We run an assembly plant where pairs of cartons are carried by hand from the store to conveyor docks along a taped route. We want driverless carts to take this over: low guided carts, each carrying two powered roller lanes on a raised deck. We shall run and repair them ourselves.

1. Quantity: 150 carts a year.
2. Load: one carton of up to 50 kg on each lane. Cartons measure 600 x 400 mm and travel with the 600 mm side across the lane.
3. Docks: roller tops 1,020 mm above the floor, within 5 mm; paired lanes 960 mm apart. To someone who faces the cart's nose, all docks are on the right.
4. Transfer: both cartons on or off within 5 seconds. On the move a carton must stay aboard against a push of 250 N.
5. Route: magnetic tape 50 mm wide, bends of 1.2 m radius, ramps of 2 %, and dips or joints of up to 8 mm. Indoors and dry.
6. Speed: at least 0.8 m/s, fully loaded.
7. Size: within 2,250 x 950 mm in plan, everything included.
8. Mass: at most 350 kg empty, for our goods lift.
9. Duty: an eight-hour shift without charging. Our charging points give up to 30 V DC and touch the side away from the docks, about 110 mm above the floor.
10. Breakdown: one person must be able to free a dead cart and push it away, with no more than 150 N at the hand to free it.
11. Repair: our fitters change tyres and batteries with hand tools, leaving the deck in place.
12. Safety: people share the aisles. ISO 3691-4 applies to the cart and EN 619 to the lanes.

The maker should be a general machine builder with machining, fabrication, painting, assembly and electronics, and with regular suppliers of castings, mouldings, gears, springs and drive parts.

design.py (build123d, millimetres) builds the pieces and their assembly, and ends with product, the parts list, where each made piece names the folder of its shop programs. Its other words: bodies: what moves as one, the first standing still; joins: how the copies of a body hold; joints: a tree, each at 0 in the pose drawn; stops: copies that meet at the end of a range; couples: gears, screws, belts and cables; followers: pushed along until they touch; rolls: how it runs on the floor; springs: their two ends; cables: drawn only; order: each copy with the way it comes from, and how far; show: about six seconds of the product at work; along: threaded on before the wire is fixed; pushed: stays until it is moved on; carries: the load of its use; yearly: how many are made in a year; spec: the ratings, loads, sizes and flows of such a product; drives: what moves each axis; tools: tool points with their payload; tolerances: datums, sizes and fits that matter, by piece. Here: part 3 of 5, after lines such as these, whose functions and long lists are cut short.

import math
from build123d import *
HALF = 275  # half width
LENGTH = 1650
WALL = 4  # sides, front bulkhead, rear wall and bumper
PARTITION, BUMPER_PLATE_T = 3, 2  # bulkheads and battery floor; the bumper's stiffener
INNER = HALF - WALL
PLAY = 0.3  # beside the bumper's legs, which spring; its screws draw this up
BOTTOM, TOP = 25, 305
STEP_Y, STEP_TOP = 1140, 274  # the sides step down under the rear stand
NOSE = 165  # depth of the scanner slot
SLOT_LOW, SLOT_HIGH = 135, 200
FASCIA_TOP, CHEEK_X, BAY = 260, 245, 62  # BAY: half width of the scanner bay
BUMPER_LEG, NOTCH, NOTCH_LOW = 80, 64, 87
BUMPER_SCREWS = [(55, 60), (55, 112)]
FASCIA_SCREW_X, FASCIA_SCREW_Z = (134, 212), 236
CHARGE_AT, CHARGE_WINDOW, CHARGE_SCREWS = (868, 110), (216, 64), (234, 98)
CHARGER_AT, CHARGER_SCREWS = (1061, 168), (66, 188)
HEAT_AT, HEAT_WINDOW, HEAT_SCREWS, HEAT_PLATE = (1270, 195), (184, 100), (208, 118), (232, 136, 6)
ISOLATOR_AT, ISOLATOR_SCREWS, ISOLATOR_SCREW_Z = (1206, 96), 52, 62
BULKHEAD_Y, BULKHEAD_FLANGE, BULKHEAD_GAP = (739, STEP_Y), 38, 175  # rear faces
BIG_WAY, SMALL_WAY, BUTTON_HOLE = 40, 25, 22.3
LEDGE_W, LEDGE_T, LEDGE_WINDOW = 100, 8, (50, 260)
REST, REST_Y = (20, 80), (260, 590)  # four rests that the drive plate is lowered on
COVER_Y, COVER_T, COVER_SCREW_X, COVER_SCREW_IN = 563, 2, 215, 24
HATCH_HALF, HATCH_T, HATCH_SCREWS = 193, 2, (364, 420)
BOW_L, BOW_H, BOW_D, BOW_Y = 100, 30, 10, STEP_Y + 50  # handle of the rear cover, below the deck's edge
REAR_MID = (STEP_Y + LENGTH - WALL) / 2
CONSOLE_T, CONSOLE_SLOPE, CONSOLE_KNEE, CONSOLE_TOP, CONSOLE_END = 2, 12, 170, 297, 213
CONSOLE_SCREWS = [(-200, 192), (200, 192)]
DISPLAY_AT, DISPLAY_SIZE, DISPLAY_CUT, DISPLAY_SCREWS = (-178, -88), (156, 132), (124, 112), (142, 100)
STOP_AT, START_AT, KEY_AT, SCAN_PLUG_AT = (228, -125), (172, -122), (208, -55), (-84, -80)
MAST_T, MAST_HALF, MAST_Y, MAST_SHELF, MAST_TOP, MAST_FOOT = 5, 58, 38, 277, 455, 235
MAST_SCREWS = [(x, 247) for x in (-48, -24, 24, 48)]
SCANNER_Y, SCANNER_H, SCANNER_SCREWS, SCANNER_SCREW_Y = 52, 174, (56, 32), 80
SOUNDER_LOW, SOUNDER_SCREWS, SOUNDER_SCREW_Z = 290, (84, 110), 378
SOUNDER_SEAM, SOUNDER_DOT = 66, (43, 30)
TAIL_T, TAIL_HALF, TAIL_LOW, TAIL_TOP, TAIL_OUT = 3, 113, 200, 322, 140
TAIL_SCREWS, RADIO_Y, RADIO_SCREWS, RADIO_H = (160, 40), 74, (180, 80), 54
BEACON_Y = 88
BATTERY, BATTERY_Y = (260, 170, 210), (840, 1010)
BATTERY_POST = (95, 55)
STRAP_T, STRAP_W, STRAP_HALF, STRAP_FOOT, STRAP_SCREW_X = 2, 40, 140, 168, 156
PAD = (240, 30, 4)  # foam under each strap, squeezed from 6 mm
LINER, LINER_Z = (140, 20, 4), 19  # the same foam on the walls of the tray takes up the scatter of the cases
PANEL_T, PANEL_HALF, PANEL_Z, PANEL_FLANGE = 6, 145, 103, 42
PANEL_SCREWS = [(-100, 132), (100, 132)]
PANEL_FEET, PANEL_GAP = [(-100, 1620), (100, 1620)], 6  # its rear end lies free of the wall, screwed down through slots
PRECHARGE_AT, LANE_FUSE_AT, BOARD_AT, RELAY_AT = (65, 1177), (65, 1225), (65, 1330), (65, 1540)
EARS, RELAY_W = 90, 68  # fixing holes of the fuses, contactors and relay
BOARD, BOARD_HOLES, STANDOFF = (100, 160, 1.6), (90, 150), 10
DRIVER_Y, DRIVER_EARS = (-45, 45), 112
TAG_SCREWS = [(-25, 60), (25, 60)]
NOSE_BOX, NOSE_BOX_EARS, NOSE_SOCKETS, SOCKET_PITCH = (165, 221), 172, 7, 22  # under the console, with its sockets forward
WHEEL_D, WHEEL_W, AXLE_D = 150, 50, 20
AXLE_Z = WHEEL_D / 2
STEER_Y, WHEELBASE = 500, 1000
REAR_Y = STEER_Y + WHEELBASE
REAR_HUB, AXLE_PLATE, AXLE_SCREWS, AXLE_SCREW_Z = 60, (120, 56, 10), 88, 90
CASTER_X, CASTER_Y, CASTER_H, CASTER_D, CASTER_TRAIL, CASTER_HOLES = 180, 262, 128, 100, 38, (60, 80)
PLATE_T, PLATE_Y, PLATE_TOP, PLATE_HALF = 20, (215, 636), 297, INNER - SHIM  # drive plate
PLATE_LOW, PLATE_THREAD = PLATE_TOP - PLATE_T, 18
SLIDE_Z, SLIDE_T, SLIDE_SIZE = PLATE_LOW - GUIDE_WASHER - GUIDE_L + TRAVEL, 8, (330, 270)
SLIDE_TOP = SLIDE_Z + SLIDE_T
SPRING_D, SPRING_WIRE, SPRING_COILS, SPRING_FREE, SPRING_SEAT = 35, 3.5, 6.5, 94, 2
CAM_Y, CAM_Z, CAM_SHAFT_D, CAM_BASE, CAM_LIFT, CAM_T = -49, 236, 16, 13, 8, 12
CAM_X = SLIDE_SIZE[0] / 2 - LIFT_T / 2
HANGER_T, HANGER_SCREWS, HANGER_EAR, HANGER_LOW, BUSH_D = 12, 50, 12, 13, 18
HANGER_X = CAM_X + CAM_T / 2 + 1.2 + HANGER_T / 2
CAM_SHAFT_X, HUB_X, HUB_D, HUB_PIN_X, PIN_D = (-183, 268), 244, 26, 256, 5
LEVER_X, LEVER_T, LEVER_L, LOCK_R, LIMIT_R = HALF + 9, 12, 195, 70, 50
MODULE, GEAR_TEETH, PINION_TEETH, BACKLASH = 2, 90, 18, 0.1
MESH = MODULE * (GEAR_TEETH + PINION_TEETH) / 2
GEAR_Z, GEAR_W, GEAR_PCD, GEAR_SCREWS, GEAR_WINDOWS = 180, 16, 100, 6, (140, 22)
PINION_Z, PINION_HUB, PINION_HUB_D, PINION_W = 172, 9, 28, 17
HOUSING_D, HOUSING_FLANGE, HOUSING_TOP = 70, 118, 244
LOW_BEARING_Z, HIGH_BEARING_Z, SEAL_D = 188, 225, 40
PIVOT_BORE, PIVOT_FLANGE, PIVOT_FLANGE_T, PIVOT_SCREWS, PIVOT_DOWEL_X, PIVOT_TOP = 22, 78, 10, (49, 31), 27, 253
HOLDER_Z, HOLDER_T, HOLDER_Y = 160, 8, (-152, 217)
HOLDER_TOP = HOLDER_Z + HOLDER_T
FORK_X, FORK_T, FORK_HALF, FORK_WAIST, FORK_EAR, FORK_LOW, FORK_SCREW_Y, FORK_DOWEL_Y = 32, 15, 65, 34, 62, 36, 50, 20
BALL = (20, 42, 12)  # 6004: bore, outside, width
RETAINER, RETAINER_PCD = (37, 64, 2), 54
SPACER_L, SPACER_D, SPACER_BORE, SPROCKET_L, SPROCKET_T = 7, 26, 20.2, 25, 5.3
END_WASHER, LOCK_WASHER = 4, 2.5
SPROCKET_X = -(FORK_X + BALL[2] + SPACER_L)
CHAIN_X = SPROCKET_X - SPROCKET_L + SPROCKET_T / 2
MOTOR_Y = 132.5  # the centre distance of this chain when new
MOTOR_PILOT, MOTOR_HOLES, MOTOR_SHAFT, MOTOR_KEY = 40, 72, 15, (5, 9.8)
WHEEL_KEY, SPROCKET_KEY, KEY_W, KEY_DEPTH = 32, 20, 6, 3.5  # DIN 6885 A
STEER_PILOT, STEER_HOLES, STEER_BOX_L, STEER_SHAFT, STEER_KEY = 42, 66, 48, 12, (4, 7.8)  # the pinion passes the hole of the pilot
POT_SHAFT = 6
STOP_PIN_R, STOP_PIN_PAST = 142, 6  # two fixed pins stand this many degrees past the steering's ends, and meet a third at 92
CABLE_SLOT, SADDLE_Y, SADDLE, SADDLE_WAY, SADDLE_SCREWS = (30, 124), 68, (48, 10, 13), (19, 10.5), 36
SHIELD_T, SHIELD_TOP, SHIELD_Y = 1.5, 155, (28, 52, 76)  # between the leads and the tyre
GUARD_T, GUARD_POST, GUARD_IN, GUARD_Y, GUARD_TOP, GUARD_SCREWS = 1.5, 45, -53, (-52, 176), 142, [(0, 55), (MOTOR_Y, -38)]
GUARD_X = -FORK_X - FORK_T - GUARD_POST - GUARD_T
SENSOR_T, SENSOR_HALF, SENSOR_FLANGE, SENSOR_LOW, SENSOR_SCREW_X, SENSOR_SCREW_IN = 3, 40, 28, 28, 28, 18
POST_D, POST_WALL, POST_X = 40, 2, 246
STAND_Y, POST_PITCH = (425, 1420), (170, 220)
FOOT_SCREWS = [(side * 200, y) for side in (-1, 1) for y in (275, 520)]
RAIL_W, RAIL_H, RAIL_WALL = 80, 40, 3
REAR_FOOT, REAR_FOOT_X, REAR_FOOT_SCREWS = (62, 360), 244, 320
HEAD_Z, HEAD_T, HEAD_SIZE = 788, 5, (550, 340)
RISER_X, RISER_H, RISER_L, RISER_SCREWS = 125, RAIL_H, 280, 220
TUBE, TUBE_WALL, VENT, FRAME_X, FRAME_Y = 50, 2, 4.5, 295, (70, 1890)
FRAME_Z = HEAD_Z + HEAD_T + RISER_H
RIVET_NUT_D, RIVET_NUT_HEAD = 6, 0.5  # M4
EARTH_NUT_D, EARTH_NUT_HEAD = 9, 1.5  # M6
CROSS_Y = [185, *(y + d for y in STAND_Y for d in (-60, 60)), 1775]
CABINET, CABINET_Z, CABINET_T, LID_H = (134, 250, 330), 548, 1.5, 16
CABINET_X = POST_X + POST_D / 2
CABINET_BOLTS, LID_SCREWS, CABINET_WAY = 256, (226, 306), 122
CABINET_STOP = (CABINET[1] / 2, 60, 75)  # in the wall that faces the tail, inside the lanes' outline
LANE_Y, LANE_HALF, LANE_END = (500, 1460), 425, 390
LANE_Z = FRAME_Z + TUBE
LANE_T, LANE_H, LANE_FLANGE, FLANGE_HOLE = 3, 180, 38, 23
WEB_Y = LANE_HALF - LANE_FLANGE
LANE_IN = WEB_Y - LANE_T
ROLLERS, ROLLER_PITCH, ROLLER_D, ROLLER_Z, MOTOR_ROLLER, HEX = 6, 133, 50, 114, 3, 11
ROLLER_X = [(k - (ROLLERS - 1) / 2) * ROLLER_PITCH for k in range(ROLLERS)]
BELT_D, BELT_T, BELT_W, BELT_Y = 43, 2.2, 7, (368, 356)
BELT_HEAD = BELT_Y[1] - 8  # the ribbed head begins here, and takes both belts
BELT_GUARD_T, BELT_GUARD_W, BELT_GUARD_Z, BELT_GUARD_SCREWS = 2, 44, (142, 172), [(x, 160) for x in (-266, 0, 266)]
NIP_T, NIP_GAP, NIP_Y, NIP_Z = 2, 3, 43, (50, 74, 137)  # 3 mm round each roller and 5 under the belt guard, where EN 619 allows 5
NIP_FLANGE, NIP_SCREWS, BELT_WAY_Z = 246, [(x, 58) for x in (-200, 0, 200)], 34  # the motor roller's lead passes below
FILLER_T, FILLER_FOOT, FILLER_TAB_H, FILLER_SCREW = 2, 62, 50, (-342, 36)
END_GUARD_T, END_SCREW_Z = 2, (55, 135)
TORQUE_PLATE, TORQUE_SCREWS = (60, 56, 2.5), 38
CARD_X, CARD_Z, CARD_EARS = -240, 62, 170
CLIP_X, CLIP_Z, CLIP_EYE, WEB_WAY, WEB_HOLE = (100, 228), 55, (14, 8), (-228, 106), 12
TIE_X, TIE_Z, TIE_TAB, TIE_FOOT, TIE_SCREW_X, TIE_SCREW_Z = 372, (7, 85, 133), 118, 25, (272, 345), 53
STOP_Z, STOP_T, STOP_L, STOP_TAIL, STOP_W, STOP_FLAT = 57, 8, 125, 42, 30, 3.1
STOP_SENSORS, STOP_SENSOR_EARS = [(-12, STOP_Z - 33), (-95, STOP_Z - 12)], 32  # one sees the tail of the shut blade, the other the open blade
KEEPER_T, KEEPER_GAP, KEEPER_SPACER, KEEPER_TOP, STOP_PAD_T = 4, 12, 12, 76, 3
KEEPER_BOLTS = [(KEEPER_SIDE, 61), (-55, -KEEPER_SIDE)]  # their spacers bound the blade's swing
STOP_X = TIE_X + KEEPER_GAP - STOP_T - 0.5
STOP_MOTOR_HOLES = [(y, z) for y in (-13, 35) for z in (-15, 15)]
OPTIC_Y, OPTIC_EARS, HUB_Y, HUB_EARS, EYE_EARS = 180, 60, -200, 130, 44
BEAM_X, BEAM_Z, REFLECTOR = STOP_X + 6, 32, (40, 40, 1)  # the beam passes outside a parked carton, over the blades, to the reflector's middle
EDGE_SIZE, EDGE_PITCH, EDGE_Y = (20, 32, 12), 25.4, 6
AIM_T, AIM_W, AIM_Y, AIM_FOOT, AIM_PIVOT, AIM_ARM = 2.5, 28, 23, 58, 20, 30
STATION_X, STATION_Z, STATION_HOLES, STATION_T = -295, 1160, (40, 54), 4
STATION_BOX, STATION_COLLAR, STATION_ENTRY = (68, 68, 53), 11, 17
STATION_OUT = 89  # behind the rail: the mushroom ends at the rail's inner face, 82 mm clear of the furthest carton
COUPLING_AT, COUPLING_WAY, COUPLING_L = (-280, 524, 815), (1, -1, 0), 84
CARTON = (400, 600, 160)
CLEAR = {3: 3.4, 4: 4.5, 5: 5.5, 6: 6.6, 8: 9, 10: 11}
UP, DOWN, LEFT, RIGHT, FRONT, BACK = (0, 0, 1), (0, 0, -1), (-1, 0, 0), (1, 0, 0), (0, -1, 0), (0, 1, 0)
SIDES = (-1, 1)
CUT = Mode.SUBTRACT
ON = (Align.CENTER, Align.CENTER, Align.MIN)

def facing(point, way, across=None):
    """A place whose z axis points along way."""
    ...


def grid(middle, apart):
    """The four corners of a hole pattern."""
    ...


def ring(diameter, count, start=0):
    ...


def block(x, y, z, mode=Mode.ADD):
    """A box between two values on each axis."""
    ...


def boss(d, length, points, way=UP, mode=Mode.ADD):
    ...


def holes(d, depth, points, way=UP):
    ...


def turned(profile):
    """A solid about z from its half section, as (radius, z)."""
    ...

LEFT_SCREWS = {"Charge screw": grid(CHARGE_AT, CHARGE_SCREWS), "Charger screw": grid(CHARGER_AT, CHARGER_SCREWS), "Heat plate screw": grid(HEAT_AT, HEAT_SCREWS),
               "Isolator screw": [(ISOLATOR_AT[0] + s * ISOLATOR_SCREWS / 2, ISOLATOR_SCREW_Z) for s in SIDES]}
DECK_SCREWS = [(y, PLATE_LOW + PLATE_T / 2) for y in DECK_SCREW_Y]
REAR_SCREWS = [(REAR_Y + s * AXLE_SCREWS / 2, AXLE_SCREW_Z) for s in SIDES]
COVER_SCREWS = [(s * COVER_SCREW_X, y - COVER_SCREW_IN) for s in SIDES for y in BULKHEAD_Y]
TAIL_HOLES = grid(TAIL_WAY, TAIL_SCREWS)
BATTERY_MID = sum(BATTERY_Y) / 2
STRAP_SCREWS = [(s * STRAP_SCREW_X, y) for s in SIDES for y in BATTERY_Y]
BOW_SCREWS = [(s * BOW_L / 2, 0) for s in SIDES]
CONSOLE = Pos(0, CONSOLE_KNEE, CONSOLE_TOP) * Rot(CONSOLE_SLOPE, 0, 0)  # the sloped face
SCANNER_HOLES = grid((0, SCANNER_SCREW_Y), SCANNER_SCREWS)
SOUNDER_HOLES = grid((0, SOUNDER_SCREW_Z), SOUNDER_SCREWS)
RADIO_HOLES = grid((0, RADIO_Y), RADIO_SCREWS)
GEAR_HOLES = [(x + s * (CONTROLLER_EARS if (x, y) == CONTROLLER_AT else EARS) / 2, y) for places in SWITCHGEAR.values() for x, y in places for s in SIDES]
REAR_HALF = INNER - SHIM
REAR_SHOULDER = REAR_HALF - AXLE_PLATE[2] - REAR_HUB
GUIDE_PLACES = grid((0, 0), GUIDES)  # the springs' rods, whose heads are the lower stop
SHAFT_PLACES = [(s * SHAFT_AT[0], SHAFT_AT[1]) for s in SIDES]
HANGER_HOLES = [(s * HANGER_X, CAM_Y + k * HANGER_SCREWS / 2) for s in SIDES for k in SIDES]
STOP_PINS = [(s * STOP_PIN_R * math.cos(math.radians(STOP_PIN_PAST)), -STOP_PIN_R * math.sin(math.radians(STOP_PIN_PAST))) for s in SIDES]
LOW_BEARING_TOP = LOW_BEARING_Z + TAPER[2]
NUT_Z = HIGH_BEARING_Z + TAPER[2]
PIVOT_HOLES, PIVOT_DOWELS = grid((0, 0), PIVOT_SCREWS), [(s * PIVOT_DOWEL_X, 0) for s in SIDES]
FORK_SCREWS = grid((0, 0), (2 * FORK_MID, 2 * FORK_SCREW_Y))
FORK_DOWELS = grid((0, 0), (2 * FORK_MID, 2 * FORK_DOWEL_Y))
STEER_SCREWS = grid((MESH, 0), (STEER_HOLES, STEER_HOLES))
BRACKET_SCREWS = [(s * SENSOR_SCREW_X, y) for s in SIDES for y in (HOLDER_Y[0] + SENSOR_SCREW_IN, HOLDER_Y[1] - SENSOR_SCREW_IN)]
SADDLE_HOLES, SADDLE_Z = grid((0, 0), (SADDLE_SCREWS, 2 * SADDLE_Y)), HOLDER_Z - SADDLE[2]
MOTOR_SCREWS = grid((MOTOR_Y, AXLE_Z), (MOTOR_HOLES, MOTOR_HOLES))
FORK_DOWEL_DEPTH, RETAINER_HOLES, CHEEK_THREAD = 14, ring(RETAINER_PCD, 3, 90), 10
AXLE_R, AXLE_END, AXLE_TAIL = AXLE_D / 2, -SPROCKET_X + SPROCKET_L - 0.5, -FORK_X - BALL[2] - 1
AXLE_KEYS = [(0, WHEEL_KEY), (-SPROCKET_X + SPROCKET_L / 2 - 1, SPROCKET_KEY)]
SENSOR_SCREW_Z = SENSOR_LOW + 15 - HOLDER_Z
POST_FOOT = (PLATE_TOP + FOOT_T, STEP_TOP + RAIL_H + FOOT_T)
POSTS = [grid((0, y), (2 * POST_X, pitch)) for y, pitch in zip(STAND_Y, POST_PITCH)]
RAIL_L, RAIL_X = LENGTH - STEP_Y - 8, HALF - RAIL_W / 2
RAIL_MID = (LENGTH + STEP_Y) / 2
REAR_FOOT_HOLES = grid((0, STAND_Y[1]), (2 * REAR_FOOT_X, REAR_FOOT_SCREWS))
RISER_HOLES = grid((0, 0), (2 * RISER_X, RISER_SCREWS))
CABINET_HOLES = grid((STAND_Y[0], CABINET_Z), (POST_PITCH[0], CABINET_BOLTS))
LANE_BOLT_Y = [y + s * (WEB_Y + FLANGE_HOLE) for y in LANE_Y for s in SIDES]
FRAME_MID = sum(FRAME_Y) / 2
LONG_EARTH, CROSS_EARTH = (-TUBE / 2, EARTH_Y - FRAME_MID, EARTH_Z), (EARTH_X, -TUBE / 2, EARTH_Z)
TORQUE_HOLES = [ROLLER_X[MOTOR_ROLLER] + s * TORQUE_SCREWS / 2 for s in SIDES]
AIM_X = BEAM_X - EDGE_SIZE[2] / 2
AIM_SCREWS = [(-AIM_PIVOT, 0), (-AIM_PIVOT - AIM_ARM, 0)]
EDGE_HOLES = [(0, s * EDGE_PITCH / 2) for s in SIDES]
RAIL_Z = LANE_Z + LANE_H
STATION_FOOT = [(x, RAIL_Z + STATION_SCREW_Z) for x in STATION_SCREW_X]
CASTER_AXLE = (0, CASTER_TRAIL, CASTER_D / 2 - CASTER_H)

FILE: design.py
def make_drive_motor():
    with BuildPart() as motor:
        add(turned([(0, -60), (43, -60), (43, -134), (40, -137), (0, -137)]))
        block((-16, 16), (-68, -36), (-125, -92))  # plug
    return motor.part


def make_drive_brake():
    return turned([(0, -137), (28, -137), (28, -142), (20, -142), (20, -145), (28, -145), (28, -166), (0, -166)])


def make_drive_encoder():
    return turned([(0, -166), (20, -166), (20, -180), (18, -182), (0, -182)])


def make_steering_motor():
    with BuildPart() as motor:
        add(turned([(0, -STEER_BOX_L), (38, -STEER_BOX_L), (38, -110), (28, -110), (26, -122), (0, -122)]))
        block((-14, 14), (-62, -32), (-100, -65))  # plug
    return motor.part


def make_pot_body():
    return turned([(0, -28), (12, -28), (12, 0), (5, 0), (5, 11.5), (3.05, 11.5), (3.05, -4), (0, -4)])


def make_pot_shaft():
    with BuildPart() as shaft:
        boss(POT_SHAFT, 40, [(0, 0, -4)])
        block((-3, 3), (2.5, 3), (13, 36), CUT)
    return shaft.part


def make_stop_motor():
    with BuildPart() as motor:
        block((-40, 18), (-20, 20), (-33, 0))
        boss(31.5, 56, [(-40, 0, -16.5)], LEFT)
        boss(13, 1, [(0, 0, 0)])
        holes(8.1, 21, [(0, 0, -20)])
        holes(4, 6, [(-y, z, 0) for y, z in STOP_MOTOR_HOLES], DOWN)
    return motor.part


def make_stop_shaft():
    with BuildPart() as shaft:
        boss(8, 35, [(0, 0, -20)])
        block((-4, -3), (-4, 4), (4, 15), CUT)
    return shaft.part


ROLLER_HALF = LANE_IN - 6


def make_roller():
    """Tube with its bearings and the ribbed belt head."""
    r, head = ROLLER_D / 2, BELT_HEAD
    return turned([(7.05, -ROLLER_HALF), (r - 2, -ROLLER_HALF), (r, 2 - ROLLER_HALF), (r, head), (BELT_D / 2, head), (BELT_D / 2, ROLLER_HALF - 3), (r - 2, ROLLER_HALF - 3), (r - 2, ROLLER_HALF),
                   (7.05, ROLLER_HALF), (7.05, head - 4), (r - 1.5, head - 4), (r - 1.5, 20 - ROLLER_HALF), (7.05, 20 - ROLLER_HALF)])


def make_roller_axle():
    with BuildPart() as axle:
        with BuildSketch():
            RegularPolygon(HEX / 2, 6, major_radius=False)
        extrude(amount=WEB_Y + 8, both=True)
        for s in SIDES:  # inner rings
            boss(14, 30, [(0, 0, s * (LANE_IN - 0.1))], (0, 0, -s))
    return axle.part


def make_motor_axle():
    with BuildPart() as axle:
        add(make_roller_axle())
        boss(44, 260, [(0, 0, 30 - ROLLER_HALF)])  # stator and planetary gear
    return axle.part


def make_belt():
    with BuildPart() as belt:
        with BuildSketch():
            SlotCenterToCenter(ROLLER_PITCH, BELT_D + 2 * BELT_T)
            SlotCenterToCenter(ROLLER_PITCH, BELT_D, mode=CUT)
        extrude(amount=BELT_W / 2, both=True)
    return belt.part


# ================================================================ bought: electrics; mounting faces lie on z = 0
def eared(size, ears, screws=4):
    """A case on a foot with two screw holes."""
    with BuildPart() as case:
        Box(*size, align=ON)
        fillet(case.edges().filter_by(Axis.Z), 2)
        Box(ears + 12, min(size[1], 24), 3, align=ON)
        holes(CLEAR[screws], 3, [(s * ears / 2, 0, 0) for s in SIDES])
    return case.part


def with_terminals(size, ears, d, length, places, screws=4):
    with BuildPart() as unit:
        add(eared(size, ears, screws))
        boss(d, length, [(*p, size[2]) for p in places])
    return unit.part


def tapped_case(size, d, places, depth=10):
    with BuildPart() as case:
        Box(*size, align=ON)
        fillet(case.edges().filter_by(Axis.Z), 4)
        holes(d, depth, [(*p, 0) for p in places])
    return case.part


def make_fuse_holder():
    return with_terminals((72, 34, 28), EARS, 10, 10, [(-22, 0), (22, 0)])


def make_lane_fuse():
    return with_terminals((72, 34, 28), EARS, 8, 6, [(-22, -8), (-22, 8), (22, 0)])


def make_contactor():
    return with_terminals((72, 48, 56), EARS, 10, 10, [(-22, 0), (22, 0)])


def make_fuse_block():
    return with_terminals((72, 110, 30), EARS, 8, 6, [(x, y) for x in (-24, 24) for y in (-44, -22, 0, 22, 44)])


def safety_unit(width, ears):
    with BuildPart() as unit:
        add(eared((width, 100, 96), ears))
        for s in SIDES:  # terminal steps
            block((-width / 2, width / 2), (s * 32, s * 50), (76, 96), CUT)
    return unit.part


def make_motor_driver():
    with BuildPart() as driver:
        add(eared((96, 72, 30), DRIVER_EARS))
        block((-42, 42), (-30, 30), (30, 36))  # plug field
    return driver.part


def make_precharge_unit():
    with BuildPart() as unit:
        add(with_terminals((72, 34, 28), EARS, 8, 6, [(-22, 0), (22, 0)]))
        block((-13, 13), (-5, 5), (28, 34))  # terminals for 0 V, the coil and the safety relay's contact
    return unit.part


def make_distribution_box():
    return with_terminals((112, 30, 20), HUB_EARS, 12, 8, [(x, 0) for x in (-45, -27, -9, 9, 27, 45)], 3)


NOSE_SOCKET_X = [SOCKET_PITCH * (k - (NOSE_SOCKETS - 1) / 2) for k in range(NOSE_SOCKETS)]


def make_nose_box():
    return with_terminals((158, 30, 20), NOSE_BOX_EARS, 12, 8, [(x, 0) for x in NOSE_SOCKET_X], 3)


def make_stop_sensor():
    with BuildPart() as sensor:
        add(eared((20, 16, 14), STOP_SENSOR_EARS, 3))
        boss(8, LANE_T + 2, [(0, 0, 0)], DOWN)  # its face stands 1.5 off the blade
    return sensor.part


def make_driver_card():
    with BuildPart() as card:
        add(eared((152, 52, 24), CARD_EARS, 3))
        block((-70, 20), (-20, 20), (24, 30))
        block((-82, -74), (8, 24), (0, 16))
    return card.part


def make_card_plug():
    with BuildPart() as plug:
        block((34, 76), (-8, 24), (24, 34))
    return plug.part


def make_lane_sensor():
    return with_terminals((28, 20, 30), EYE_EARS, 14, 2, [(0, 0)])


def make_docking_optic():
    return with_terminals((44, 44, 15), OPTIC_EARS, 12, 1, [(-10, 0), (10, 0)], 3)


EDGE_GLAND = (-10, -9, EDGE_SIZE[2])


def make_edge_sensor():
    """Lies on its side; the lens looks along x."""
    (depth, height, width), front = EDGE_SIZE, 3
    with BuildPart() as sensor:
        block((front - depth, front), (-height / 2, height / 2), (0, width))
        holes(3, width, [(*p, 0) for p in EDGE_HOLES])
        boss(8, 1, [(front, 0, width / 2)], RIGHT)
        boss(7, 2, [EDGE_GLAND])
    return sensor.part


def make_reflector():
    with BuildPart() as reflector:
        Box(*REFLECTOR, align=ON)
    return reflector.part


def make_tape_sensor():
    return tapped_case((165, 30, 25), 4, [(s * SENSOR_SCREW_X, 0) for s in SIDES])


def make_tag_reader():
    return tapped_case((80, 50, 40), 5, [(x, 0) for x, z in TAG_SCREWS])


def make_charger():
    return tapped_case((90, 210, 58), 5, grid((0, 0), CHARGER_SCREWS))


def make_charge_housing():
    with BuildPart() as housing:
        add(tapped_case((252, 116, 44), 5, grid((0, 0), CHARGE_SCREWS)))
        Box(*CHARGE_WINDOW, 36, align=ON, mode=CUT)
    return housing.part


def make_charge_block():
    with BuildPart() as insulator:
        block((-104, 50), (-20, 22), (3, 36))
        holes(22, 20, [(0, 6, 3)])  # eye of the station's sensor
    return insulator.part


def make_charge_shoe():
    with BuildPart() as shoe:
        Box(60, 12, 3, align=ON)
    return shoe.part


ISOLATOR_HOLES = [(s * ISOLATOR_SCREWS / 2, ISOLATOR_SCREW_Z - ISOLATOR_AT[1]) for s in SIDES]
ISOLATOR_SPINDLE, ISOLATOR_BAR = 14, (48, 12, 18)


def make_isolator():
    with BuildPart() as body:
        block((-36, 36), (-44, 28), (0, 44))
        holes(5, 10, [(*p, 0) for p in ISOLATOR_HOLES])
        holes(ISOLATOR_SPINDLE + 0.1, 12, [(0, 0, 0)])
    return body.part


def make_isolator_handle():
    """Only the spindle lies in the wall's slot; the bar turns outside it."""
    clear = WALL + 2
    with BuildPart() as handle:
        boss(ISOLATOR_SPINDLE, 12 + clear, [(0, 0, -clear)])
        with BuildSketch(Plane.XY.offset(-clear)):
            SlotOverall(*ISOLATOR_BAR[:2], rotation=90)
        extrude(amount=-ISOLATOR_BAR[2])
        fillet(handle.edges().group_by(Axis.Z)[0], 3)
    return handle.part


def make_battery():
    length, width, height = BATTERY
    with BuildPart() as battery:
        Box(*BATTERY, align=ON)
        fillet(battery.edges().filter_by(Axis.Z), 8)
        chamfer(battery.edges().group_by(Axis.Z)[0], 2)
        boss(16, 12, [(s * BATTERY_POST[0], BATTERY_POST[1], height) for s in SIDES])
    return battery.part


def make_battery_pad():
    with BuildPart() as pad:
        Box(*PAD, align=ON)
    return pad.part


def make_tray_liner():
    with BuildPart() as liner:
        Box(*LINER, align=ON)
    return liner.part


def make_scanner():
    """Drawn head down, as it hangs."""
    with BuildPart() as scanner:
        add(turned([(0, 0), (41, 0), (41, -84), (43, -88), (40, 24 - SCANNER_H), (0, 24 - SCANNER_H)]))
        block((-41, 41), (0, 56), (-88, 0))
        block((-26, 26), (20, 56), (24 - SCANNER_H, -88))
        holes(5, 10, [(x, y - SCANNER_Y, 0) for x, y in SCANNER_HOLES], DOWN)
    return scanner.part


def make_scanner_cap():
    with BuildPart() as cap:
        boss(92, 24, [(0, 0, -SCANNER_H)])
        fillet(cap.edges().filter_by(GeomType.CIRCLE), 3)
    return cap.part


def dome(d, height):
    with BuildPart() as lens:
        Cylinder(d / 2, height, align=ON)
        fillet(lens.edges().group_by(Axis.Z)[-1], 0.36 * d)
    return lens.part


def make_sounder():
    """Stands upright, with its back on y = 0."""
    with BuildPart() as sounder:
        block((-65, 65), (-80, 0), (0, 170))
        fillet(sounder.edges().filter_by(Axis.Z), 9)
        chamfer(sounder.edges().group_by(Axis.Z)[0], 6)
        with BuildSketch(Plane.XZ.offset(SOUNDER_SEAM)):  # seam of the front cover
            Rectangle(130, 170, align=(Align.CENTER, Align.MIN))
            with Locations((0, 1)):
                RectangleRounded(128, 180, 8, align=(Align.CENTER, Align.MIN), mode=CUT)
        extrude(amount=1, mode=CUT)
        holes(7, 2, [(SOUNDER_DOT[0], -80, SOUNDER_DOT[1])], BACK)  # recess of the volume screw
        with BuildSketch(Plane.XY.offset(170)):
            with Locations((0, -40)):
                RectangleRounded(100, 80, 14)
        extrude(amount=16)
        with Locations((0, -40, 186)):
            add(dome(80, 86))
        holes(5, 10, [(x, 0, z - SOUNDER_LOW) for x, z in SOUNDER_HOLES], FRONT)
    return sounder.part


def make_radio_box():
    with BuildPart() as box:
        add(tapped_case((2 * TAIL_HALF, 128, RADIO_H), 5, grid((0, 0), RADIO_SCREWS)))
        holes(20, 14, [(0, BEACON_Y - RADIO_Y, RADIO_H)], DOWN)
        holes(12, RADIO_H, [(0, BEACON_Y - RADIO_Y, 0)])
    return box.part


def make_beacon():
    with BuildPart() as beacon:
        add(dome(80, 102))
        Cone(48, 42, 16, align=ON)
        boss(20, 10, [(0, 0, 0)], DOWN)
    return beacon.part


def make_display():
    with BuildPart() as display:
        with BuildSketch():
            RectangleRounded(*DISPLAY_SIZE, 6)
        extrude(amount=7)
        block((-60, 60), (-54, 54), (-28, 0))
        block((-60, 60), (-48, 48), (5, 7), CUT)
        add(make_screen(), mode=CUT)
        holes(4, 5.5, [(*p, 0) for p in grid((0, 0), DISPLAY_SCREWS)])
    return display.part


def make_screen():
    with BuildPart() as screen:
        block((-62, 62), (-50, 50), (4.5, 6))
    return screen.part


def panel_unit(collar, height, d, depth):
    """Collar in front of the panel, threaded barrel and terminals behind it."""
    return turned([(0, height), (collar / 2 - 1, height), (collar / 2, height - 1), (collar / 2, 0), (d / 2, 0), (d / 2, -14), (d / 2 - 1.5, -14), (d / 2 - 1.5, -depth), (0, -depth)])


def mushroom(z):
    with BuildPart() as head:
        boss(18, 9, [(0, 0, z)])
        boss(40, 19, [(0, 0, z + 9)])
        fillet(head.edges().group_by(Axis.Z)[-1], 9)
    return head.part


def make_key_switch():
    with BuildPart() as switch:
        add(panel_unit(30, 9, 22, 40))
        block((-11, 11), (-1.5, 1.5), (9, 34))
    return switch.part


def make_amber_lamp():
    with BuildPart() as lamp:
        add(panel_unit(56, 10, 22, 34))
        boss(54, 14, [(0, 0, 10)])
        fillet(lamp.edges().group_by(Axis.Z)[-1], 12)
    return lamp.part


def make_marker_lamp():
    with BuildPart() as lamp:
        with BuildSketch():
            RectangleRounded(64, 66, 8)
        extrude(amount=6)
        boss(12, 13, [(0, 0, 0)], DOWN)
    return lamp.part


def make_stop_station():
    with BuildPart() as box:
        add(tapped_case(STATION_BOX, 4, grid((0, 0), STATION_HOLES)))
        with BuildSketch(Plane.XY.offset(32)):  # seam of the lid
            Rectangle(70, 70)
            RectangleRounded(66, 66, 3, mode=CUT)
        extrude(amount=1, mode=CUT)
        boss(29.5, STATION_COLLAR, [(0, 0, STATION_BOX[2])])
        boss(22, 8, [(0, -STATION_BOX[1] / 2, STATION_ENTRY)], FRONT)  # cable gland
    return box.part


def make_cable_coupling():
    """Moulded plug and socket, screwed together on the stop station's lead."""
    with BuildPart() as coupling:
        add(turned([(2.5, 0), (5, 0), (7, 14), (7, 54), (8, 54), (8, 70), (6, 70), (5, COUPLING_L), (2.5, COUPLING_L)]))
        block((4, FRAME_Z - COUPLING_AT[2]), (-7, 7), (38, 52))  # its holder, under a cross tube
    return coupling.part


CABINET_BOARD = grid((0, 0), BOARD_HOLES)


def make_cabinet():
    """Bought with its holes and studs made to order."""
    depth, width, height = CABINET
    with BuildPart() as box:
        Box(width, height, depth, align=ON)
        fillet(box.edges().filter_by(Axis.Z), 3)
        block((CABINET_T - width / 2, width / 2 - CABINET_T), (CABINET_T - height / 2, height / 2 - CABINET_T), (CABINET_T, depth), CUT)
        with Locations((0, 0, depth - 6)), GridLocations(*LID_SCREWS, 2, 2):
            Box(22, 22, 12)
        holes(5, 12, [(*p, depth) for p in grid((0, 0), LID_SCREWS)], DOWN)
        boss(5.5, STANDOFF, [(*p, CABINET_T) for p in CABINET_BOARD])
        holes(3, 8, [(*p, CABINET_T + STANDOFF) for p in CABINET_BOARD], DOWN)
        holes(CLEAR[6], CABINET_T, [(*p, 0) for p in grid((0, 0), (POST_PITCH[0], CABINET_BOLTS))])
        holes(BIG_WAY, CABINET_T, [(0, s * CABINET_WAY, 0) for s in SIDES])
        holes(BUTTON_HOLE, CABINET_T, [CABINET_STOP], LEFT)
    return box.part


def make_cabinet_lid():
    width, height = CABINET[1] + 3, CABINET[2] + 3
    with BuildPart() as lid:
        Box(width, height, LID_H, align=ON)
        fillet(lid.edges().filter_by(Axis.Z) + lid.edges().group_by(Axis.Z)[-1], 3)
        Box(width - 8, height - 8, LID_H - CABINET_T, align=ON, mode=CUT)
        boss(12, LID_H - 1, [(*p, 0) for p in grid((0, 0), LID_SCREWS)])
        holes(CLEAR[5], LID_H, [(*p, 0) for p in grid((0, 0), LID_SCREWS)])
    return lid.part


def make_carton():
    with BuildPart() as carton:
        Box(*CARTON, align=ON)
        with Locations((0, 0, CARTON[2] / 2)):
            Box(*(size - 8 for size in CARTON), mode=CUT)
        block((-1, 1), (4 - CARTON[1] / 2, CARTON[1] / 2 - 4), (CARTON[2] - 4, CARTON[2]), CUT)  # between the flaps
    return carton.part


# ================================================================ places of the copies
UNIT = Pos(0, STEER_Y, 0)
LANES = [Pos(0, y, LANE_Z) for y in LANE_Y]
CHANNELS = [lane * Rot(0, 0, turn) * Pos(0, -WEB_Y, 0) for lane in LANES for turn in (0, 180)]
WEBS = [lane * facing((0, -WEB_Y, 0), FRONT) for lane in LANES]  # outer faces of the front channels
TIES = [lane * Pos(TIE_X, 0, 0) for lane in LANES]
GUIDE_RAILS = [channel * Pos(0, -LANE_FLANGE, LANE_H) for channel in (CHANNELS[0], CHANNELS[-1])]
CASTERS = [Pos(s * CASTER_X, CASTER_Y, CASTER_H) for s in SIDES]
REAR_WHEELS = [facing((s * (REAR_SHOULDER + REAR_HUB / 2), REAR_Y, AXLE_Z), RIGHT) for s in SIDES]
GEARMOTOR = UNIT * facing((-FORK_X, MOTOR_Y, AXLE_Z), LEFT)
STEERING, POT = UNIT * Pos(MESH, 0, HOLDER_Z), UNIT * Pos(0, -MESH, HOLDER_Z)
HALF_TOOTH = Rot(0, 0, 180 / PINION_TEETH)
PINIONS = [place * Pos(0, 0, PINION_Z - HOLDER_Z) * HALF_TOOTH for place in (STEERING, POT)]
TAPERS = [UNIT * facing((0, 0, LOW_BEARING_TOP), DOWN), UNIT * Pos(0, 0, HIGH_BEARING_Z)]
BRACKETS = [UNIT * Pos(0, y, HOLDER_Z) * Rot(0, 0, turn) for y, turn in zip(HOLDER_Y, (0, 180))]
HEAT = facing((-INNER, *HEAT_AT), RIGHT)
CHARGE = facing((-INNER, *CHARGE_AT), RIGHT)
CABINET_BACK = facing((CABINET_X, STAND_Y[0], CABINET_Z), RIGHT)
LID = CABINET_BACK * Pos(0, 0, CABINET[0])
BOARDS = [Pos(*BOARD_AT, PANEL_Z + STANDOFF), CABINET_BACK * Pos(0, 0, CABINET_T + STANDOFF)]
STOPS = [CONSOLE * Pos(*STOP_AT), CABINET_BACK * facing(CABINET_STOP, RIGHT)]
RAIL_BACK = LANE_Y[1] + LANE_HALF
STATION = facing((STATION_X, RAIL_BACK + STATION_OUT, STATION_Z), FRONT)
COUPLING = facing(COUPLING_AT, COUPLING_WAY, UP)
FLOOR_Z = BOTTOM + PARTITION
ROLLER_PLACES = [[lane * facing((x, 0, ROLLER_Z), BACK) for x in ROLLER_X] for lane in LANES]
IDLERS = [p for lane in ROLLER_PLACES for k, p in enumerate(lane) if k != MOTOR_ROLLER]
STOP_MOTORS = [tie * facing((-LANE_T, 0, STOP_Z), RIGHT, FRONT) for tie in TIES]
BLADES = [lane * facing((STOP_X, 0, STOP_Z), RIGHT) for lane in LANES]
KEEPERS = [tie * facing((KEEPER_GAP, 0, STOP_Z), RIGHT) for tie in TIES]
HUBS = [tie * facing((-LANE_T, HUB_Y, STOP_Z), LEFT) for tie in TIES]
NOSE_HUB = facing((NOSE_BOX[0], NOSE, NOSE_BOX[1]), FRONT)
BLADE_SENSORS = [tie * facing((-LANE_T, *p), LEFT) for tie in TIES for p in STOP_SENSORS]
OPTICS = [tie * facing((0, OPTIC_Y, STOP_Z), RIGHT) for tie in TIES]
EYES = [Pos(s * FRAME_X, y, LANE_Z + RIVET_NUT_HEAD) * Rot(0, 0, 90) for y in LANE_Y for s in SIDES]
EDGE_Z = RAIL_Z + BEAM_Z
AIM = GUIDE_RAILS[0] * Pos(AIM_X, AIM_Y, LANE_T)
EDGE = AIM * facing((0, EDGE_Y, BEAM_Z - LANE_T), RIGHT)
LONG_TUBES = [Pos(s * FRAME_X, FRAME_MID, FRAME_Z + TUBE / 2) * Rot(0, 0, 90 + 90 * s) for s in SIDES]
CROSS_TUBES = [Pos(0, y, FRAME_Z + TUBE / 2) for y in CROSS_Y]
EARTH_POINTS = [*[tube * facing(LONG_EARTH, LEFT) for tube in LONG_TUBES], CROSS_TUBES[0] * facing(CROSS_EARTH, FRONT)]

DRIVERS = [HEAT * Pos(y, 0, HEAT_PLATE[2]) * Rot(0, 0, 90) for y in DRIVER_Y]
CARDS = [web * Pos(CARD_X, CARD_Z) for web in WEBS]
CLIPS = [web * Pos(x, CLIP_Z) for web in WEBS for x in CLIP_X]
CARTON_X = STOP_X - CARTON[0] / 2
CARTON_TRAVEL = STOP_X + LANE_END - CARTON[0]


def on_axle(x, way=LEFT):
    return UNIT * facing((x, 0, AXLE_Z), way)


def on_cam_shaft(x, way=RIGHT):
    return UNIT * facing((x, CAM_Y, CAM_Z), way, FRONT)


def from_outside(side, places):
    return [facing((side * HALF, *p), (side, 0, 0)) for p in places]


def from_both_sides(places):
    return from_outside(-1, places) + from_outside(1, places)


def from_above(places, z, base=Pos()):
    return [base * Pos(*p, z) for p in places]


def from_below(places, z, base=Pos()):
    return [base * facing((*p, z), DOWN) for p in places]


def through_ears(units, ears):
    return [unit * Pos(s * ears / 2, 0, 3) for unit in units for s in SIDES]


CASTER_BOLTS = [p for s in SIDES for p in grid((s * CASTER_X, CASTER_Y), CASTER_HOLES)]
FRAME_BOLTS = [(x, y + stand) for stand in STAND_Y for x, y in RISER_HOLES]
LANE_BOLTS = [(s * FRAME_X, y) for y in LANE_BOLT_Y for s in SIDES]
END_BOLTS = [(y, LANE_Z + z) for y in LANE_BOLT_Y for z in END_SCREW_Z]
RAIL_BOLTS = LANE_BOLTS[:2] + LANE_BOLTS[-2:]
FASCIA_SCREWS = [(s * x, FASCIA_SCREW_Z) for s in SIDES for x in FASCIA_SCREW_X]

# name: standard, thread, length, places. Screws in tapped metal of the running gear go in with thread-locker
SCREWS = {
    "Bumper screw": ("ISO7380", 5, 16, from_both_sides(BUMPER_SCREWS)),
    "Deck screw": ("ISO7380", 8, 20, from_both_sides(DECK_SCREWS)),
    "Axle screw": ("ISO7380", 8, 16, from_both_sides(REAR_SCREWS)),
    **{name: ("ISO7380", 5, 10, from_outside(-1, places)) for name, places in LEFT_SCREWS.items()},
    "Fascia screw": ("ISO7380", 6, 12, [facing((x, 0, z), FRONT) for x, z in FASCIA_SCREWS]),
    "Console screw": ("ISO7380", 4, 6, from_above(CONSOLE_SCREWS, CONSOLE_TOP)),
    "Display screw": ("ISO7380", 4, 6, from_below(grid(DISPLAY_AT, DISPLAY_SCREWS), -CONSOLE_T, CONSOLE)),
    "Cover screw": ("ISO7380", 4, 8, from_above(COVER_SCREWS, TOP + COVER_T) + from_above(grid((0, REAR_MID), HATCH_SCREWS), STEP_TOP + HATCH_T)),
    "Mast screw": ("ISO7380", 4, 10, [facing((x, NOSE - MAST_T, z), FRONT) for x, z in MAST_SCREWS]),
    "Scanner screw": ("ISO7380", 5, 12, from_above(SCANNER_HOLES, MAST_SHELF)),
    "Sounder screw": ("ISO7380", 5, 12, [facing((x, MAST_Y + MAST_T, z), BACK) for x, z in SOUNDER_HOLES]),
    "Tag screw": ("ISO7380", 5, 10, [facing((x, NOSE, z), FRONT) for x, z in TAG_SCREWS]),
    "Tail screw": ("ISO7380", 4, 8, [facing((x, LENGTH + TAIL_T, z), BACK) for x, z in TAIL_HOLES]),
    "Radio screw": ("ISO7380", 5, 10, from_below(RADIO_HOLES, TAIL_TOP - TAIL_T, Pos(0, LENGTH))),
    "Strap screw": ("ISO7380", 4, 6, from_above(STRAP_SCREWS, FLOOR_Z + STRAP_T)),
    "Plate screw": ("ISO7380", 4, 10, [facing((x, STEP_Y - PARTITION, z), FRONT) for x, z in PANEL_SCREWS]),
    "Plate foot screw": ("ISO7380", 6, 12, from_above(PANEL_FEET, PANEL_Z)),
    "Handle screw": ("ISO7380", 5, 10, from_below(BOW_SCREWS, STEP_TOP, Pos(0, BOW_Y))),
    "Switchgear screw": ("ISO7380", 4, 8, from_above(GEAR_HOLES, PANEL_Z + 3)),
    "Driver screw": ("ISO7380", 4, 8, through_ears(DRIVERS, DRIVER_EARS)),
    "Board screw": ("ISO4762", 3, 6, [p for board in BOARDS for p in from_above(CABINET_BOARD, BOARD[2], board)]),
    "Caster screw": ("ISO4017", 8, 16, from_below(CASTER_BOLTS, CASTER_H - 3)),
    "Hanger screw": ("ISO4762", 6, 25, from_below(HANGER_HOLES, PLATE_LOW - HANGER_EAR, UNIT)),
    "Gear screw": ("ISO7380", 8, 35, from_below(ring(GEAR_PCD, GEAR_SCREWS), GEAR_Z, UNIT)),
    "Pivot screw": ("ISO7380", 8, 16, from_below(PIVOT_HOLES, HOLDER_Z, UNIT)),
    "Cheek screw": ("ISO4762", 8, FORK_EAR + HOLDER_T, from_below(FORK_SCREWS, HOLDER_Z - FORK_EAR, UNIT)),
    "Retainer screw": ("ISO7380", 4, 10, from_above(RETAINER_HOLES, RETAINER[2], on_axle(-FORK_X, RIGHT))),
    "Steering screw": ("ISO4762", 6, 55, from_below(STEER_SCREWS, HOLDER_Z - STEER_BOX_L, UNIT)),
    "Gearhead screw": ("ISO7380", 8, 30, [UNIT * facing((-FORK_X - FORK_T, *p), LEFT) for p in MOTOR_SCREWS]),
    "Sprocket screw": ("ISO7380", 8, 20, [on_axle(SPROCKET_X - SPROCKET_L - END_WASHER - LOCK_WASHER)]),
    "Saddle screw": ("ISO7380", 4, 20, from_below(SADDLE_HOLES, SADDLE_Z - SHIELD_T, UNIT)),
    "Chain guard screw": ("ISO7380", 5, 8, [UNIT * facing((GUARD_X, y, AXLE_Z + z), LEFT) for y, z in GUARD_SCREWS]),
    "Bracket screw": ("ISO7380", 5, 10, from_below(BRACKET_SCREWS, HOLDER_Z - SENSOR_T, UNIT)),
    "Sensor screw": ("ISO7380", 4, 10, [b * facing((s * SENSOR_SCREW_X, 0, SENSOR_SCREW_Z), FRONT) for b in BRACKETS for s in SIDES]),
    "Front foot screw": ("ISO4762", 10, 25, from_above(FOOT_SCREWS, POST_FOOT[0])),
    "Rear foot screw": ("ISO4762", 8, 55, from_above(REAR_FOOT_HOLES, POST_FOOT[1])),
    "Frame screw": ("ISO4017", 10, 80, from_above(FRAME_BOLTS, FRAME_Z)),
    "Cabinet screw": ("ISO7380", 6, 50, [facing((POST_X - POST_D / 2, *p), LEFT) for p in CABINET_HOLES]),
    "Lid screw": ("ISO7380", 5, 25, from_above(grid((0, 0), LID_SCREWS), LID_H, LID)),
    "Lane screw": ("ISO4762", 8, 65, from_below(LANE_BOLTS, FRAME_Z)),
    "Guard screw": ("ISO7380", 8, 16, [facing((-LANE_END - END_GUARD_T, *p), LEFT) for p in END_BOLTS]),
    "Rail screw": ("ISO7380", 8, 25, from_above(RAIL_BOLTS, LANE_Z + LANE_H + LANE_T)),
    "Tie screw": ("ISO7380", 6, 16, [lane * facing((x, s * WEB_Y, TIE_SCREW_Z), (0, s, 0)) for lane in LANES for s in SIDES for x in TIE_SCREW_X]),
    "Filler screw": ("ISO7380", 6, 16, [lane * facing((FILLER_SCREW[0], s * WEB_Y, FILLER_SCREW[1]), (0, s, 0)) for lane in LANES for s in SIDES]),
    "Earthing screw": ("ISO7380", 6, 12, [p * Pos(0, 0, EARTH_NUT_HEAD) for p in EARTH_POINTS]),
    "Torque screw": ("ISO4762", 4, 8, [web * Pos(x, ROLLER_Z, TORQUE_PLATE[2]) for web in WEBS for x in TORQUE_HOLES]),
    "Card screw": ("ISO7380", 3, 6, through_ears(CARDS, CARD_EARS)),
    "Clip screw": ("ISO7380", 3, 5, [clip * Pos(0, 0, 1.5) for clip in CLIPS]),
    "Stop motor screw": ("ISO7380", 4, 8, [tie * facing((0, y, STOP_Z + z), RIGHT) for tie in TIES for y, z in STOP_MOTOR_HOLES]),
    "Keeper screw": ("ISO7380", 6, 25, [p for keeper in KEEPERS for p in from_above(KEEPER_BOLTS, KEEPER_T, keeper)]),
    "Belt guard screw": ("ISO7380", 3, 5, [channel * facing((x, LANE_T + BELT_GUARD_T, z), BACK) for channel in CHANNELS[1::2] for x, z in BELT_GUARD_SCREWS]),
    "Nip guard screw": ("ISO7380", 3, 5, [channel * facing((x, LANE_T + NIP_T, z), BACK) for channel in CHANNELS[1::2] for x, z in NIP_SCREWS]),
    "Box screw": ("ISO7380", 3, 6, through_ears(HUBS, HUB_EARS) + through_ears([NOSE_HUB], NOSE_BOX_EARS)),
    "Stop sensor screw": ("ISO7380", 3, 6, through_ears(BLADE_SENSORS, STOP_SENSOR_EARS)),
    "Optic screw": ("ISO7380", 3, 6, through_ears(OPTICS, OPTIC_EARS)),
    "Eye screw": ("ISO7380", 4, 12, through_ears(EYES, EYE_EARS)),
    "Edge screw": ("ISO7380", 3, 8, from_below(EDGE_HOLES, -AIM_T, EDGE)),
    "Aiming screw": ("ISO7380", 3, 5, from_above(AIM_SCREWS, AIM_T, AIM)),
    "Station screw": ("ISO7380", 4, 12, from_below(grid((0, 0), STATION_HOLES), -STATION_T, STATION) + [facing((x, RAIL_BACK + STATION_T, z), BACK) for x, z in STATION_FOOT]),
}
# name: thread, places
NUTS = {
    "Bumper nut": (5, [facing((s * (INNER - PLAY - WALL), *p), (-s, 0, 0)) for s in SIDES for p in BUMPER_SCREWS]),
    "Keeper nut": (6, [p for keeper in KEEPERS for p in from_below(KEEPER_BOLTS, -KEEPER_GAP - LANE_T, keeper)]),
    "Station nut": (4, [facing((x, RAIL_BACK - LANE_T, z), FRONT) for x, z in STATION_FOOT]),
    "Frame nut": (10, from_below(FRAME_BOLTS, HEAD_Z)),
    "Cabinet nut": (6, [facing((CABINET_X + CABINET_T, *p), RIGHT) for p in CABINET_HOLES]),
    "Lane nut": (8, from_above(LANE_BOLTS, LANE_Z + LANE_T)),
    "Guard nut": (8, [facing((LANE_T - LANE_END, *p), RIGHT) for p in END_BOLTS]),
    "Rail nut": (8, from_below(RAIL_BOLTS, LANE_Z + LANE_H - LANE_T)),
    "Tie nut": (6, [lane * facing((x, s * (LANE_IN - LANE_T), TIE_SCREW_Z), (0, -s, 0)) for lane in LANES for s in SIDES for x in TIE_SCREW_X]),
    "Filler nut": (6, [lane * facing((FILLER_SCREW[0], s * (LANE_IN - FILLER_T), FILLER_SCREW[1]), (0, -s, 0)) for lane in LANES for s in SIDES]),
}
AT = {
    **{name: [Pos()] for name in ("Left side", "Right side", "Bumper", "Console", "Mast bracket", "Rear floor", "Wheel cover")},
    "Plate rest": [Pos(s * (INNER - REST[0] / 2), y, PLATE_LOW - LEDGE_T) for s in SIDES for y in REST_Y],
    "Front bulkhead": [Pos(0, NOSE)],
    "Bulkhead": [Pos(0, y) for y in BULKHEAD_Y],
    "Rear wall": [Pos(0, LENGTH)],
    "Battery floor": [Pos(0, BATTERY_MID, BOTTOM)],
    "Ledge": [Pos(s * INNER, REAR_MID, STEP_TOP - LEDGE_T / 2) * Rot(0, 90 - 90 * s, 0) for s in SIDES],
    "Caster beam": [Pos(0, CASTER_Y, CASTER_H)],
    "Bay wall": [Pos(s * (BAY + WALL / 2), 0) for s in SIDES],
    "Nose floor": [Pos(0, 0, SLOT_HIGH + WALL / 2) * Rot(0, 90 - 90 * s, 0) for s in SIDES],
    "Bumper plate": [Pos(0, 0, NOTCH_LOW)],
    "Deck cover": [Pos(0, COVER_Y, TOP)],
    "Rear cover": [Pos(0, REAR_MID, STEP_TOP)],
    "Tail bracket": [Pos(0, LENGTH)],
    "Heat plate": [HEAT],
    "Battery tray": [Pos(0, BATTERY_MID, FLOOR_Z)],
    "Battery strap": [Pos(0, y, FLOOR_Z) for y in BATTERY_Y],
    "Control plate": [Pos(0, REAR_MID, PANEL_Z)],
    "Controller board": BOARDS,
    "Rear axle": [facing((0, REAR_Y, AXLE_Z), RIGHT)],
    "Axle plate": [facing((s * (REAR_HALF - AXLE_PLATE[2] / 2), REAR_Y, AXLE_Z), (-s, 0, 0), (0, -s, 0)) for s in SIDES],
    "Drive plate": [UNIT * Pos(0, 0, PLATE_LOW)],
    "Slide plate": [UNIT * Pos(0, 0, SLIDE_Z)],
    "Lift plate": [UNIT * Pos(s * CAM_X, CAM_Y, SLIDE_TOP) for s in SIDES],
    "Guide sleeve": from_above(SHAFT_PLACES, 0, UNIT),
    "Spring": from_above(GUIDE_PLACES, SLIDE_TOP - SPRING_SEAT, UNIT),
    "Cam shaft": [on_cam_shaft(0)],
    "Lift cam": [on_cam_shaft(s * CAM_X) for s in SIDES],
    "Cam hanger": [UNIT * facing((s * HANGER_X, CAM_Y, CAM_Z), (-s, 0, 0), (0, -s, 0)) for s in SIDES],
    "Lever hub": [on_cam_shaft(HUB_X)],
    "Release lever": [on_cam_shaft(LEVER_X)],
    **{name: [UNIT] for name in ("Pivot housing", "Pivot", "Chain guard", "Tyre shield")},
    "Dust cap": [UNIT * Pos(0, 0, HOUSING_TOP)],
    "Steering gear": [UNIT * Pos(0, 0, GEAR_Z)],
    "Steering pinion": PINIONS[:1],
    "Sensor pinion": PINIONS[1:],
    "Holder plate": [UNIT * Pos(0, 0, HOLDER_Z)],
    "Short cheek": [UNIT * facing((FORK_X, 0, AXLE_Z), LEFT, FRONT)],
    "Motor cheek": [on_axle(-FORK_X, RIGHT)], "Bearing retainer": [on_axle(-FORK_X, RIGHT)],
    "Drive axle": [on_axle(0)],
    "Axle spacer": [on_axle(-WHEEL_W / 2), on_axle(-FORK_X - BALL[2])],
    "Sensor bracket": BRACKETS,
    "Front foot": [Pos(0, STAND_Y[0], PLATE_TOP)],
    "Rear foot": [Pos(s * REAR_FOOT_X, STAND_Y[1], STEP_TOP + RAIL_H) for s in SIDES],
    "Foot rail": [Pos(s * RAIL_X, RAIL_MID, STEP_TOP + RAIL_H / 2) * Rot(0, 90 - 90 * s, 0) for s in SIDES],
    "Front post": from_above(POSTS[0][:2], POST_FOOT[0]),
    "Cabinet post": from_above(POSTS[0][2:], POST_FOOT[0]),
    "Post sleeve": [facing((CABINET_X, *p), LEFT) for p in CABINET_HOLES],
    "Rear post": from_above(POSTS[1], POST_FOOT[1]),
    "Head plate": [Pos(0, y, HEAD_Z) for y in STAND_Y],
    "Riser": [Pos(s * RISER_X, y, FRAME_Z - RISER_H / 2) for y in STAND_Y for s in SIDES],
    "Long tube": LONG_TUBES,
    "Front cross tube": CROSS_TUBES[:1], "Cross tube": CROSS_TUBES[1:],
    "Frame sleeve": from_above(FRAME_BOLTS, FRAME_Z - RISER_H),
    "Rail sleeve": from_above(REAR_FOOT_HOLES, STEP_TOP),
    "Lane sleeve": from_above(LANE_BOLTS, FRAME_Z),
    "Lane channel": CHANNELS[::2],
    "Belt channel": CHANNELS[1::2], "Belt guard": CHANNELS[1::2], "Nip guard": CHANNELS[1::2],
    **{name: [lane * Pos(-LANE_END, 0) for lane in LANES] for name in ("End guard", "Nip filler")},
    "Guide rail": GUIDE_RAILS[:1], "Rear guide rail": GUIDE_RAILS[1:], "Aiming bracket": [AIM],
    "Lane tie": TIES,
    "Load stop": BLADES, "Stop keeper": KEEPERS, "Stop pad": [keeper * Pos(0, 0, -KEEPER_GAP) for keeper in KEEPERS],
    "Torque plate": [web * Pos(ROLLER_X[MOTOR_ROLLER], ROLLER_Z) for web in WEBS],
    "Station plate": [Pos(STATION_X, RAIL_BACK, STATION_Z)],
    # bought
    "Caster plate": CASTERS, "Caster fork": CASTERS,
    "Caster wheel": [caster * facing(CASTER_AXLE, RIGHT) for caster in CASTERS],
    "Rear wheel": REAR_WHEELS, "Rear tread": REAR_WHEELS, "Rear bearings": REAR_WHEELS,
    "Drive wheel": [on_axle(0)], "Drive tread": [on_axle(0)],
    **{name: [on_axle(-FORK_X), on_axle(FORK_X, RIGHT)] for name in ("Axle inner ring", "Axle outer ring")},
    "Wheel key": [UNIT * facing((-AXLE_KEYS[0][0], AXLE_R - KEY_DEPTH, AXLE_Z), BACK)],
    "Sprocket key": [UNIT * facing((-AXLE_KEYS[1][0], AXLE_R - KEY_DEPTH, AXLE_Z), BACK)],
    "Wheel sprocket": [on_axle(CHAIN_X, RIGHT)], "Chain": [on_axle(CHAIN_X, RIGHT)],
    "Sprocket washer": [on_axle(SPROCKET_X - SPROCKET_L)],
    "Lock washer": [on_axle(SPROCKET_X - SPROCKET_L - END_WASHER)],
    "Motor sprocket": [UNIT * facing((CHAIN_X, MOTOR_Y, AXLE_Z), RIGHT)],
    "Sprocket set screw": [UNIT * Pos(CHAIN_X + 14, MOTOR_Y, AXLE_Z + MOTOR_SHAFT / 2 + 8)],
    **{name: [GEARMOTOR] for name in ("Drive gearhead", "Drive shaft", "Drive motor", "Drive brake", "Drive encoder")},
    "Steering gearhead": [STEERING], "Steering motor": [STEERING], "Steering shaft": [STEERING * HALF_TOOTH],
    "Potentiometer": [POT], "Potentiometer shaft": [POT * HALF_TOOTH], "Potentiometer nut": [POT * Pos(0, 0, HOLDER_T)],
    "Pinion set screw": [pinion * facing((0, r + 10, PINION_HUB / 2), BACK) for pinion, r in zip(PINIONS, (STEER_SHAFT / 2, 2.5))],
    "Taper cup": TAPERS, "Taper cone": TAPERS,
    "Pivot seal": [UNIT * Pos(0, 0, GEAR_Z + 0.8)],
    "Pivot nut": [UNIT * Pos(0, 0, NUT_Z)],
    "Dowel": from_below(FORK_DOWELS, HOLDER_TOP, UNIT) + from_below(PIVOT_DOWELS, HOLDER_TOP + PIVOT_FLANGE_T, UNIT),
    "Steering stop": from_below(STOP_PINS, SLIDE_TOP, UNIT) + [UNIT * Pos(0, STOP_PIN_R, HOLDER_Z)],
    "Cable saddle": [UNIT * Pos(0, s * SADDLE_Y, SADDLE_Z) for s in SIDES],
    "Guard post": [UNIT * facing((-FORK_X - FORK_T, y, AXLE_Z + z), LEFT) for y, z in GUARD_SCREWS],
    "Guide shaft": from_below(SHAFT_PLACES, PLATE_TOP, UNIT),
